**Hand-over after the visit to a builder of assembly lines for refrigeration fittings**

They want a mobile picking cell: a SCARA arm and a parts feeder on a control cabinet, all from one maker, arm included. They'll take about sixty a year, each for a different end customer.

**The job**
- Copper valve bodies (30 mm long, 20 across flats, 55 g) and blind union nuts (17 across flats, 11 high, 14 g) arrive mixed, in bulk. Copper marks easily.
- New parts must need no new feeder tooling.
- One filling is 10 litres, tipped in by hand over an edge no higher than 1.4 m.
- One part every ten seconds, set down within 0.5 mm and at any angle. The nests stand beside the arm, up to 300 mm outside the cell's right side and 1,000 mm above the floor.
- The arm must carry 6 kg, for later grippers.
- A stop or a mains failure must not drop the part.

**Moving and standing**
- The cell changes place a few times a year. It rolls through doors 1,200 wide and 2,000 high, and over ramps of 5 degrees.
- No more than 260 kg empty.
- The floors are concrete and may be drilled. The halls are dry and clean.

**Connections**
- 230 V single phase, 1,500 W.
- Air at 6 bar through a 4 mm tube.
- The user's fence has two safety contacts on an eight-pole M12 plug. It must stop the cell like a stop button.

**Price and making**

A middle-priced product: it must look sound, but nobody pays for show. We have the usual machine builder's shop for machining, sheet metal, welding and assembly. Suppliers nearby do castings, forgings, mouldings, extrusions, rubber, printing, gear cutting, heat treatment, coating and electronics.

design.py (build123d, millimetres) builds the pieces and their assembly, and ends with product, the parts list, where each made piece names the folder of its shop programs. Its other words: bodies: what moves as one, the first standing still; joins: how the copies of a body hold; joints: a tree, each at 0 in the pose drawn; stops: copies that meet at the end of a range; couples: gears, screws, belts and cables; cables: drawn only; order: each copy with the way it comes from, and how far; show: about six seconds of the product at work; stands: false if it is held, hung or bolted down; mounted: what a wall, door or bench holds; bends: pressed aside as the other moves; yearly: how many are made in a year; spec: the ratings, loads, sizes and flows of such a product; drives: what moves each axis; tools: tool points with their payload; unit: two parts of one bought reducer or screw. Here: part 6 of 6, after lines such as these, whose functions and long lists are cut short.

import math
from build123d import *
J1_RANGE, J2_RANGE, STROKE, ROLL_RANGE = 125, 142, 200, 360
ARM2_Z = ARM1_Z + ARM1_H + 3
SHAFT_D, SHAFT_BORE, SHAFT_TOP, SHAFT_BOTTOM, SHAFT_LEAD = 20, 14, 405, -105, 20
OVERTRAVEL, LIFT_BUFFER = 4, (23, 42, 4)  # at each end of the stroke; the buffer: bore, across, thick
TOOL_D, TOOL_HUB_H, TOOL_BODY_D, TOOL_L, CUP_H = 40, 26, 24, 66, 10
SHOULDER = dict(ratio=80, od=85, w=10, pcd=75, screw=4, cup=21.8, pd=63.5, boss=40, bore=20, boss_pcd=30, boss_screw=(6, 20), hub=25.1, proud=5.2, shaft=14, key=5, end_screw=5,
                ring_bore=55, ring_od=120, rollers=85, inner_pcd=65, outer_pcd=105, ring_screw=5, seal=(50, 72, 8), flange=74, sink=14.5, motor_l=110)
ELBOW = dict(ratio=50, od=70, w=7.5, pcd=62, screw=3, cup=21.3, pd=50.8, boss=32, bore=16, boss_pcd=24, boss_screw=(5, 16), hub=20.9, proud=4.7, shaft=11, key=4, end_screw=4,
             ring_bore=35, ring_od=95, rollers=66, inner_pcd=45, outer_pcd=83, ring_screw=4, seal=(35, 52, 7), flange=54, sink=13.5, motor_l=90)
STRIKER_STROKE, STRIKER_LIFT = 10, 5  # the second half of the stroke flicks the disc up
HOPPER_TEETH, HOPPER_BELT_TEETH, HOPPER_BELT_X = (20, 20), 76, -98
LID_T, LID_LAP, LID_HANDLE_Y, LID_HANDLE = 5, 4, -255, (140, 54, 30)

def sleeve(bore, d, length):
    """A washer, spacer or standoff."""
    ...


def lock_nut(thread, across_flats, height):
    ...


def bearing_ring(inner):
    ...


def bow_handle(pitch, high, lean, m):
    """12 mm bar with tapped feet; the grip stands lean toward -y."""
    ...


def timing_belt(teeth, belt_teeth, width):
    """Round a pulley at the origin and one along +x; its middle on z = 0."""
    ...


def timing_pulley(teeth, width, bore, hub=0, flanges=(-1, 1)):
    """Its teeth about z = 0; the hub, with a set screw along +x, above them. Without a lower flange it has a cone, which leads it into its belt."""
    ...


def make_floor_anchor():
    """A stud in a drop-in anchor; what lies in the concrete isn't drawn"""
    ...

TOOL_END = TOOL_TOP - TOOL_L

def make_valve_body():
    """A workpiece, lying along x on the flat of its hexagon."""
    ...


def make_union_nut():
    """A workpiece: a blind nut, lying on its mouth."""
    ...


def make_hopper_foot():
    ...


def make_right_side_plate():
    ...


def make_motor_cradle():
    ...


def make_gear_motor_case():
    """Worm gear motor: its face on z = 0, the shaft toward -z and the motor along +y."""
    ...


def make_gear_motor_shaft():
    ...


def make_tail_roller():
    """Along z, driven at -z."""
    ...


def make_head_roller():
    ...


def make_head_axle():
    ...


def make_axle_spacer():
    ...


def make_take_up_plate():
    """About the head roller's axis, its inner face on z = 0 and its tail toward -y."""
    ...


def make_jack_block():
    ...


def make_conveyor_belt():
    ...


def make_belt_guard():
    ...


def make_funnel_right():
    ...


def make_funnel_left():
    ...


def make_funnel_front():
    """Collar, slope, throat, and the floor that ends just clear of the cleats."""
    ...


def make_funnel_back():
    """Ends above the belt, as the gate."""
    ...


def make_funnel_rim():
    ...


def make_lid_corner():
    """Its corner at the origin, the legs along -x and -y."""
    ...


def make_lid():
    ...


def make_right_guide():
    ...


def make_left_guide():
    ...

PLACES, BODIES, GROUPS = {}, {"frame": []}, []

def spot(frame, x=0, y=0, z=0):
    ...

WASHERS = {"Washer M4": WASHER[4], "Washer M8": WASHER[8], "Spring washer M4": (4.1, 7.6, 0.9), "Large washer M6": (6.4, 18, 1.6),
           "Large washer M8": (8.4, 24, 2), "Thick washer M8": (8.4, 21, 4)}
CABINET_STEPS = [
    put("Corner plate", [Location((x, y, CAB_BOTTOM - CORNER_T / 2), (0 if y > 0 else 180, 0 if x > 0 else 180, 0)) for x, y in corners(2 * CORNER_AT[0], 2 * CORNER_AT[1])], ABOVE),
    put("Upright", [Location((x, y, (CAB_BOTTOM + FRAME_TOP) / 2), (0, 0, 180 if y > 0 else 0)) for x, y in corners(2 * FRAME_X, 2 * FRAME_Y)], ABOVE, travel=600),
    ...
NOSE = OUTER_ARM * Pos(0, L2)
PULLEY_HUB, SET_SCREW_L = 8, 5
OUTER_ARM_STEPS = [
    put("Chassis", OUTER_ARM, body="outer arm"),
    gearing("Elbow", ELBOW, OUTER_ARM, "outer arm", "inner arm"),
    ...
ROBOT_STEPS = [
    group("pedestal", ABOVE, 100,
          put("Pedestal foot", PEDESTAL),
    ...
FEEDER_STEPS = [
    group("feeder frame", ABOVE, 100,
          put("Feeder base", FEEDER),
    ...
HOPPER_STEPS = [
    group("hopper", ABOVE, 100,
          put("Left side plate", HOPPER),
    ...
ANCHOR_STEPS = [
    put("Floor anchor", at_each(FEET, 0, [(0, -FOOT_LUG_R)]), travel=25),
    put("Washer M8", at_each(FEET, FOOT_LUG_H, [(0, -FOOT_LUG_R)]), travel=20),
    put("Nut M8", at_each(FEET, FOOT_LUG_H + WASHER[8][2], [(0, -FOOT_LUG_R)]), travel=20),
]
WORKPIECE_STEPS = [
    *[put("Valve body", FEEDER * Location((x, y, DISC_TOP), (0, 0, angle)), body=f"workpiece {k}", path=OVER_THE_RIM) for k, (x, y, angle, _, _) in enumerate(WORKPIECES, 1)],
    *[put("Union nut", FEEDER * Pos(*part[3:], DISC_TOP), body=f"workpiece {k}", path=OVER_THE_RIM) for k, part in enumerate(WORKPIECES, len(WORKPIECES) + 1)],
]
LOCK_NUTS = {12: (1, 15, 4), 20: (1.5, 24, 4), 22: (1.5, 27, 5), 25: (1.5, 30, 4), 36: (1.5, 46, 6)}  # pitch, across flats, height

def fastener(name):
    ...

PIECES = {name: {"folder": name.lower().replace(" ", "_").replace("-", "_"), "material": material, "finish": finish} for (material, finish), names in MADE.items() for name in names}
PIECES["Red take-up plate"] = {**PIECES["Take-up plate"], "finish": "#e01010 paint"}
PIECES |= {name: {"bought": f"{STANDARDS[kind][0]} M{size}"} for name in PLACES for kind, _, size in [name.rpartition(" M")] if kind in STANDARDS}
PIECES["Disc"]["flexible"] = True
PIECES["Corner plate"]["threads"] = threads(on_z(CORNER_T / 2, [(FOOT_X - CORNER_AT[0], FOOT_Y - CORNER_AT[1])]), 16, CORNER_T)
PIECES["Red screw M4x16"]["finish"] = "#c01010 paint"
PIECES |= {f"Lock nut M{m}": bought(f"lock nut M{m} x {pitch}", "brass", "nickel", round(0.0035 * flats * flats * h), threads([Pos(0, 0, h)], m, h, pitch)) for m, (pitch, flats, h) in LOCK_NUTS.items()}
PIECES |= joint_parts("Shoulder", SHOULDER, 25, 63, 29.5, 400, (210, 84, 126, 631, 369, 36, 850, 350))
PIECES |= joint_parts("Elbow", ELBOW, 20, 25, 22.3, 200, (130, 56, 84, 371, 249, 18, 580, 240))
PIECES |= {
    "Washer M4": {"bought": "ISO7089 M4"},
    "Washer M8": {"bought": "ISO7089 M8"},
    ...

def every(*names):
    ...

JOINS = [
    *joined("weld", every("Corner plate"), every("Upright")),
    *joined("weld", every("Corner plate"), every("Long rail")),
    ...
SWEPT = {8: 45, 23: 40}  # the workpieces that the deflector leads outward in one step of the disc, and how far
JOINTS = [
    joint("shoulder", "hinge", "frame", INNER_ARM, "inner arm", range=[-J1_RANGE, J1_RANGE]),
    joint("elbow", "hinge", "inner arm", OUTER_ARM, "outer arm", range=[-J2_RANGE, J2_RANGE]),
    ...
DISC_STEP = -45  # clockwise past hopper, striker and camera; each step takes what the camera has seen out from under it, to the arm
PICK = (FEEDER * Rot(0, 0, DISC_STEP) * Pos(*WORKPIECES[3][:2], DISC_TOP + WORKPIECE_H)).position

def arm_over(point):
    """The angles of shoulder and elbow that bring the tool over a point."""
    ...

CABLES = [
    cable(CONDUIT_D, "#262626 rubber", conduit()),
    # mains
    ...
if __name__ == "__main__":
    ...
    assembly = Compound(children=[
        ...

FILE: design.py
        *[place * piece for piece in [make_tail_roller()] for place in PLACES["Tail roller"]],  # Tail roller
        *[place * piece for piece in [bearing_ring(False)] for place in PLACES["Bearing outer ring"]],  # Bearing outer ring
        *[place * piece for piece in [bearing_ring(True)] for place in PLACES["Bearing inner ring"]],  # Bearing inner ring
        *[place * piece for piece in [make_motor_cradle()] for place in PLACES["Motor cradle"]],  # Motor cradle
        *[place * piece for piece in [make_gear_motor_case()] for place in PLACES["Hopper motor"]],  # Hopper motor
        *[place * piece for piece in [make_gear_motor_shaft()] for place in PLACES["Hopper motor shaft"]],  # Hopper motor shaft
        *[place * piece for piece in [make_head_roller()] for place in PLACES["Head roller"]],  # Head roller
        *[place * piece for piece in [make_head_axle()] for place in PLACES["Head axle"]],  # Head axle
        *[place * piece for piece in [make_axle_spacer()] for place in PLACES["Axle spacer"]],  # Axle spacer
        *[place * piece for piece in [make_take_up_plate()] for place in PLACES["Take-up plate"]],  # Take-up plate
        *[place * piece for piece in [make_conveyor_belt()] for place in PLACES["Conveyor belt"]],  # Conveyor belt
        *[place * piece for piece in [make_right_side_plate()] for place in PLACES["Right side plate"]],  # Right side plate
        *[place * piece for piece in [make_hopper_foot()] for place in PLACES["Hopper foot"]],  # Hopper foot
        *[place * piece for piece in [timing_pulley(HOPPER_TEETH[0], 15, 12, PULLEY_HUB)] for place in PLACES["Hopper pulley"]],  # Hopper pulley
        *[place * piece for piece in [timing_belt(HOPPER_TEETH, HOPPER_BELT_TEETH, 15)] for place in PLACES["Hopper belt"]],  # Hopper belt
        *[place * piece for piece in [make_belt_guard()] for place in PLACES["Belt guard"]],  # Belt guard
        *[place * piece for piece in [make_take_up_plate()] for place in PLACES["Red take-up plate"]],  # Red take-up plate
        *[place * piece for piece in [make_jack_block()] for place in PLACES["Jack block"]],  # Jack block
        *[place * piece for piece in [make_left_guide()] for place in PLACES["Left guide"]],  # Left guide
        *[place * piece for piece in [make_right_guide()] for place in PLACES["Right guide"]],  # Right guide
        *[place * piece for piece in [make_funnel_front()] for place in PLACES["Funnel front"]],  # Funnel front
        *[place * piece for piece in [make_funnel_left()] for place in PLACES["Funnel left"]],  # Funnel left
        *[place * piece for piece in [make_funnel_right()] for place in PLACES["Funnel right"]],  # Funnel right
        *[place * piece for piece in [make_funnel_back()] for place in PLACES["Funnel back"]],  # Funnel back
        *[place * piece for piece in [make_funnel_rim()] for place in PLACES["Funnel rim"]],  # Funnel rim
        *[place * piece for piece in [make_lid_corner()] for place in PLACES["Lid corner"]],  # Lid corner
        *[place * piece for piece in [make_lid()] for place in PLACES["Lid"]],  # Lid
        *[place * piece for piece in [bow_handle(*LID_HANDLE, 6)] for place in PLACES["Lid handle"]],  # Lid handle
        *[place * piece for piece in [make_floor_anchor()] for place in PLACES["Floor anchor"]],  # Floor anchor
        *[place * piece for piece in [make_valve_body()] for place in PLACES["Valve body"]],  # Valve body
        *[place * piece for piece in [make_union_nut()] for place in PLACES["Union nut"]],  # Union nut
        *[place * piece for piece in [fastener("Button screw M3x6")] for place in PLACES["Button screw M3x6"]],  # Button screw M3x6
        *[place * piece for piece in [fastener("Button screw M4x8")] for place in PLACES["Button screw M4x8"]],  # Button screw M4x8
        *[place * piece for piece in [fastener("Button screw M4x10")] for place in PLACES["Button screw M4x10"]],  # Button screw M4x10
        *[place * piece for piece in [fastener("Button screw M4x35")] for place in PLACES["Button screw M4x35"]],  # Button screw M4x35
        *[place * piece for piece in [fastener("Button screw M6x16")] for place in PLACES["Button screw M6x16"]],  # Button screw M6x16
        *[place * piece for piece in [fastener("Button screw M8x16")] for place in PLACES["Button screw M8x16"]],  # Button screw M8x16
        *[place * piece for piece in [fastener("Cap screw M3x6")] for place in PLACES["Cap screw M3x6"]],  # Cap screw M3x6
        *[place * piece for piece in [fastener("Cap screw M3x16")] for place in PLACES["Cap screw M3x16"]],  # Cap screw M3x16
        *[place * piece for piece in [fastener("Cap screw M3x30")] for place in PLACES["Cap screw M3x30"]],  # Cap screw M3x30
        *[place * piece for piece in [fastener("Cap screw M4x8")] for place in PLACES["Cap screw M4x8"]],  # Cap screw M4x8
        *[place * piece for piece in [fastener("Cap screw M4x10")] for place in PLACES["Cap screw M4x10"]],  # Cap screw M4x10
        *[place * piece for piece in [fastener("Cap screw M4x12")] for place in PLACES["Cap screw M4x12"]],  # Cap screw M4x12
        *[place * piece for piece in [fastener("Cap screw M4x16")] for place in PLACES["Cap screw M4x16"]],  # Cap screw M4x16
        *[place * piece for piece in [fastener("Cap screw M4x20")] for place in PLACES["Cap screw M4x20"]],  # Cap screw M4x20
        *[place * piece for piece in [fastener("Cap screw M4x25")] for place in PLACES["Cap screw M4x25"]],  # Cap screw M4x25
        *[place * piece for piece in [fastener("Cap screw M4x30")] for place in PLACES["Cap screw M4x30"]],  # Cap screw M4x30
        *[place * piece for piece in [fastener("Cap screw M5x12")] for place in PLACES["Cap screw M5x12"]],  # Cap screw M5x12
        *[place * piece for piece in [fastener("Cap screw M5x16")] for place in PLACES["Cap screw M5x16"]],  # Cap screw M5x16
        *[place * piece for piece in [fastener("Cap screw M5x20")] for place in PLACES["Cap screw M5x20"]],  # Cap screw M5x20
        *[place * piece for piece in [fastener("Cap screw M5x25")] for place in PLACES["Cap screw M5x25"]],  # Cap screw M5x25
        *[place * piece for piece in [fastener("Cap screw M5x30")] for place in PLACES["Cap screw M5x30"]],  # Cap screw M5x30
        *[place * piece for piece in [fastener("Cap screw M6x12")] for place in PLACES["Cap screw M6x12"]],  # Cap screw M6x12
        *[place * piece for piece in [fastener("Cap screw M6x16")] for place in PLACES["Cap screw M6x16"]],  # Cap screw M6x16
        *[place * piece for piece in [fastener("Cap screw M6x20")] for place in PLACES["Cap screw M6x20"]],  # Cap screw M6x20
        *[place * piece for piece in [fastener("Cap screw M6x25")] for place in PLACES["Cap screw M6x25"]],  # Cap screw M6x25
        *[place * piece for piece in [fastener("Cap screw M8x16")] for place in PLACES["Cap screw M8x16"]],  # Cap screw M8x16
        *[place * piece for piece in [fastener("Cap screw M8x20")] for place in PLACES["Cap screw M8x20"]],  # Cap screw M8x20
        *[place * piece for piece in [fastener("Cap screw M8x25")] for place in PLACES["Cap screw M8x25"]],  # Cap screw M8x25
        *[place * piece for piece in [fastener("Cap screw M8x30")] for place in PLACES["Cap screw M8x30"]],  # Cap screw M8x30
        *[place * piece for piece in [fastener("Cap screw M8x60")] for place in PLACES["Cap screw M8x60"]],  # Cap screw M8x60
        *[place * piece for piece in [fastener("Hex bolt M6x60")] for place in PLACES["Hex bolt M6x60"]],  # Hex bolt M6x60
        *[place * piece for piece in [fastener("Nut M8")] for place in PLACES["Nut M8"]],  # Nut M8
        *[place * piece for piece in [sleeve(*WASHERS["Large washer M6"])] for place in PLACES["Large washer M6"]],  # Large washer M6
        *[place * piece for piece in [sleeve(*WASHERS["Large washer M8"])] for place in PLACES["Large washer M8"]],  # Large washer M8
        *[place * piece for piece in [lock_nut(12, *LOCK_NUTS[12][1:])] for place in PLACES["Lock nut M12"]],  # Lock nut M12
        *[place * piece for piece in [lock_nut(20, *LOCK_NUTS[20][1:])] for place in PLACES["Lock nut M20"]],  # Lock nut M20
        *[place * piece for piece in [lock_nut(22, *LOCK_NUTS[22][1:])] for place in PLACES["Lock nut M22"]],  # Lock nut M22
        *[place * piece for piece in [lock_nut(25, *LOCK_NUTS[25][1:])] for place in PLACES["Lock nut M25"]],  # Lock nut M25
        *[place * piece for piece in [lock_nut(36, *LOCK_NUTS[36][1:])] for place in PLACES["Lock nut M36"]],  # Lock nut M36
        *[place * piece for piece in [fastener("Nut M4")] for place in PLACES["Nut M4"]],  # Nut M4
        *[place * piece for piece in [fastener("Nut M5")] for place in PLACES["Nut M5"]],  # Nut M5
        *[place * piece for piece in [fastener("Nut M6")] for place in PLACES["Nut M6"]],  # Nut M6
        *[place * piece for piece in [fastener("Nut M16")] for place in PLACES["Nut M16"]],  # Nut M16
        *[place * piece for piece in [fastener("Red screw M4x16")] for place in PLACES["Red screw M4x16"]],  # Red screw M4x16
        *[place * piece for piece in [fastener("Set screw M4x5")] for place in PLACES["Set screw M4x5"]],  # Set screw M4x5
        *[place * piece for piece in [fastener("Set screw M5x10")] for place in PLACES["Set screw M5x10"]],  # Set screw M5x10
        *[place * piece for piece in [fastener("Set screw M8x25")] for place in PLACES["Set screw M8x25"]],  # Set screw M8x25
        *[place * piece for piece in [sleeve(*WASHERS["Spring washer M4"])] for place in PLACES["Spring washer M4"]],  # Spring washer M4
        *[place * piece for piece in [fastener("Sunk screw M4x10")] for place in PLACES["Sunk screw M4x10"]],  # Sunk screw M4x10
        *[place * piece for piece in [fastener("Sunk screw M4x12")] for place in PLACES["Sunk screw M4x12"]],  # Sunk screw M4x12
        *[place * piece for piece in [fastener("Sunk screw M5x16")] for place in PLACES["Sunk screw M5x16"]],  # Sunk screw M5x16
        *[place * piece for piece in [fastener("Sunk screw M5x20")] for place in PLACES["Sunk screw M5x20"]],  # Sunk screw M5x20
        *[place * piece for piece in [fastener("Sunk screw M5x30")] for place in PLACES["Sunk screw M5x30"]],  # Sunk screw M5x30
        *[place * piece for piece in [fastener("Sunk screw M6x25")] for place in PLACES["Sunk screw M6x25"]],  # Sunk screw M6x25
        *[place * piece for piece in [fastener("Sunk screw M6x30")] for place in PLACES["Sunk screw M6x30"]],  # Sunk screw M6x30
        *[place * piece for piece in [fastener("Sunk screw M8x30")] for place in PLACES["Sunk screw M8x30"]],  # Sunk screw M8x30
        *[place * piece for piece in [sleeve(*WASHERS["Thick washer M8"])] for place in PLACES["Thick washer M8"]],  # Thick washer M8
        *[place * piece for piece in [sleeve(*WASHERS["Washer M4"])] for place in PLACES["Washer M4"]],  # Washer M4
        *[place * piece for piece in [sleeve(*WASHERS["Washer M8"])] for place in PLACES["Washer M8"]],  # Washer M8
    ])

product = {
    "name": "SCARA picking cell with disc feeder and belt hopper",
    "yearly": 60,
    "pieces": PIECES,
    "bodies": {**BODIES, "frame": []},
    "joins": JOINS,
    "joints": JOINTS,
    "stops": [
        {"joint": "lift", "at": OVERTRAVEL, "between": ["Collar-1", "Lift buffer-1"]},
        {"joint": "lift", "at": -STROKE - OVERTRAVEL, "between": ["Collar-2", "Lift buffer-2"]},
        {"joint": "striker", "at": 0, "between": ["Striker plunger-1", "Striker coil-1"]},
        {"joint": "striker", "at": STRIKER_STROKE, "between": ["Striker plunger-1", "Striker coil-1"]},
        {"joint": "left door", "at": 0, "between": ["Door-1", "Door catch-1"]},
        {"joint": "left door", "at": 180, "between": ["Hinge flap-1", "Hinge leaf-1"]},
        {"joint": "right door", "at": 0, "between": ["Door-2", "Door catch-2"]},
        {"joint": "right door", "at": 180, "between": ["Hinge flap-3", "Hinge leaf-3"]},
    ],
    "bends": [["Disc-1", "Striker plunger-1"]],
    "stands": False,
    "mounted": every("Foot pad", "Floor anchor"),
    "couples": [
        {"follows": "shoulder rotor", "drive": "shoulder", "ratio": -SHOULDER["ratio"], "between": ["Shoulder wave generator-1", "Shoulder flexspline-1"], "unit": True},
        {"follows": "elbow rotor", "drive": "elbow", "ratio": ELBOW["ratio"], "between": ["Elbow wave generator-1", "Elbow flexspline-1"], "unit": True},
        # The roll rotor is the output shaft of the motor's gearhead; the motor turns five times as fast
        {"follows": "roll rotor", "drive": "roll", "between": ["Roll motor pulley-1", "Spline nut pulley-1"], "belt": "Roll belt-1"},
        {"follows": "screw nut", "drive": "lift", "ratio": -360 / SHAFT_LEAD, "between": ["Screw nut-1", "Tool shaft-1"], "unit": True},
        {"follows": "lift rotor", "drive": "screw nut", "between": ["Lift motor pulley-1", "Screw nut pulley-1"], "belt": "Lift belt-1"},
        {"follows": "tail roller", "drive": "hopper", "between": ["Hopper pulley-2", "Hopper pulley-1"], "belt": "Hopper belt-1"},
        {"follows": "head roller", "drive": "tail roller", "between": ["Head roller-1", "Tail roller-1"], "belt": "Conveyor belt-1"},
    ],
    # The controller keeps the outer arm out of the camera's head; the ranges are those of the arm alone
    # The cell works inside its user's fence or scanner field, whose two contacts plug into the guard socket
    # Shoulder and elbow meet their buffers 8 and 10 degrees past their ranges; there, and on the lift's, the axes are mastered.
    "drives": [
        {"joint": "shoulder", "by": ["Shoulder motor-1", "Shoulder rotor-1"], "rated": 63, "peak": 137, "speed": 420},
        {"joint": "elbow", "by": ["Elbow motor-1", "Elbow rotor-1"], "rated": 24, "peak": 56, "speed": 650},
        {"joint": "lift", "by": ["Lift motor-1", "Lift rotor-1"], "rated": 160, "peak": 480, "speed": 1060, "brake": True, "with": "roll"},
        {"joint": "roll", "by": ["Roll motor-1", "Roll rotor-1"], "rated": 4.2, "peak": 12, "speed": 2000, "brake": True},
        {"joint": "disc", "by": ["Disc motor-1", "Disc rotor-1"], "rated": 20, "peak": 60, "speed": 180},
        {"joint": "striker", "by": ["Striker coil-1", "Striker plunger-1"], "rated": 50, "peak": 50, "speed": 700},
        {"joint": "hopper", "by": ["Hopper motor-1", "Hopper motor shaft-1"], "rated": 3, "peak": 6, "speed": 180},
    ],
    # 6 kg is the arm's rating, for whatever gripper its holder takes. This job's cup carries one 55 g part, which would slip at 19 m/s2:
    # while the vacuum switch reports a part, the controller keeps the tool under 9 m/s2, which is 240 degrees a second at full reach.
    "tools": [{"on": "Tool holder-1", "at": spot(NOSE, z=TOOL_END), "payload_kg": 6}],
    # Rails
    # 230 V, 16 A: mains cord, terminals, main switch, breaker, filter; then the 24 V supply, and through two contactors in series the five amplifiers (2.8 A each, 9 A at peak).
    # Behind the doors every mains terminal is finger-safe, and membranes shut the ways through the deck.
    # 24 V, 10 A: from the supply to controller, vision PC, safety relay and fan; from the relay's terminals to the amplifiers' control side, and through its contacts to the output board.
    # 3.6 V: a cell of 2.6 Ah in the base's left wall keeps the count of the four absolute encoders (0.11 mA, 2.6 years switched off); it is changed from outside with the power on.
    # Each servo has one hybrid cable (4 x 0.75 mm2 and a screened pair) from its amplifier, plugged in under the robot's base; lift and roll also have a pair for the brake.
    # Their amplifiers switch the two brakes (0.3 A each). The brake button puts 24 V from a spare core of the lift's cable on both, even after a stop.
    # The output board switches ejector and blow-off (0.05 A each), striker (1.3 A) and hopper motor (2 A) at the controller's word; the vacuum switch has an input of the controller.
    # The vision PC feeds camera and ring light through the splitter box, and the backlight; the camera's data have a Cat 6 cable of their own.
    # Either stop button, or the guard, opens both channels of the safety relay. At once it drops the output board's rail and tells the controller, which brakes all axes;
    # after 0.5 s it opens safe torque off on each amplifier and both contactors, and the brakes close. Power returns only by the reset button, through both contactors' mirror contacts.
    # The ejector's supply valve is open when dead, so the cup keeps its part.
    # Earth: backplate, cabinet, deck, each door, feeder base and drum have a wire of their own from the earth terminal; each servo has one in its cable.
    "cables": CABLES,
    # Screws in the joints, on pulleys, on the striker and on the tool go in with medium threadlocker, and each gear is packed with grease.
    # The cell works on its levelling feet, bolted to the floor; it is rolled only with the arm folded over the deck, and then tips at 11 degrees.
    "order": GROUPS + sum(CABINET_STEPS + ROBOT_STEPS + FEEDER_STEPS + HOPPER_STEPS + ANCHOR_STEPS + WORKPIECE_STEPS, []),
    "show": [
        {"move": {"striker": STRIKER_STROKE}, "seconds": 0.1},
        {"move": {"striker": 0}, "seconds": 0.1},
        {"move": {"hopper": -180, "disc": DISC_STEP, **{f"workpiece {k}": mm for k, mm in SWEPT.items()}}, "seconds": 1},
        {"move": {**arm_over(PICK), "roll": 90}, "seconds": 1},
        {"move": {"lift": round(PICK.Z - ARM2_Z - TOOL_END + CUP_H, 1)}, "seconds": 0.6},
        {"move": {"lift": 0}, "seconds": 0.5},
        {"move": {"shoulder": -60, "elbow": -75, "roll": -180}, "seconds": 1.3},
        {"move": {"lift": -STROKE}, "seconds": 0.6},
        {"move": {"lift": 0}, "seconds": 0.5},
        {"move": {"shoulder": 0, "elbow": 0, "roll": 0}, "seconds": 1},
    ],
    "spec": {
        "grams": 210000,
        "volts": 230,
        "watts": 1500,
        "flows": [{"of": "air", "bar": 0.8, "in": spot(NOSE, z=TOOL_END - CUP_H + 2), "out": spot(NOSE, z=SHAFT_BOTTOM + 12), "bore": 1.5}],
    },
}
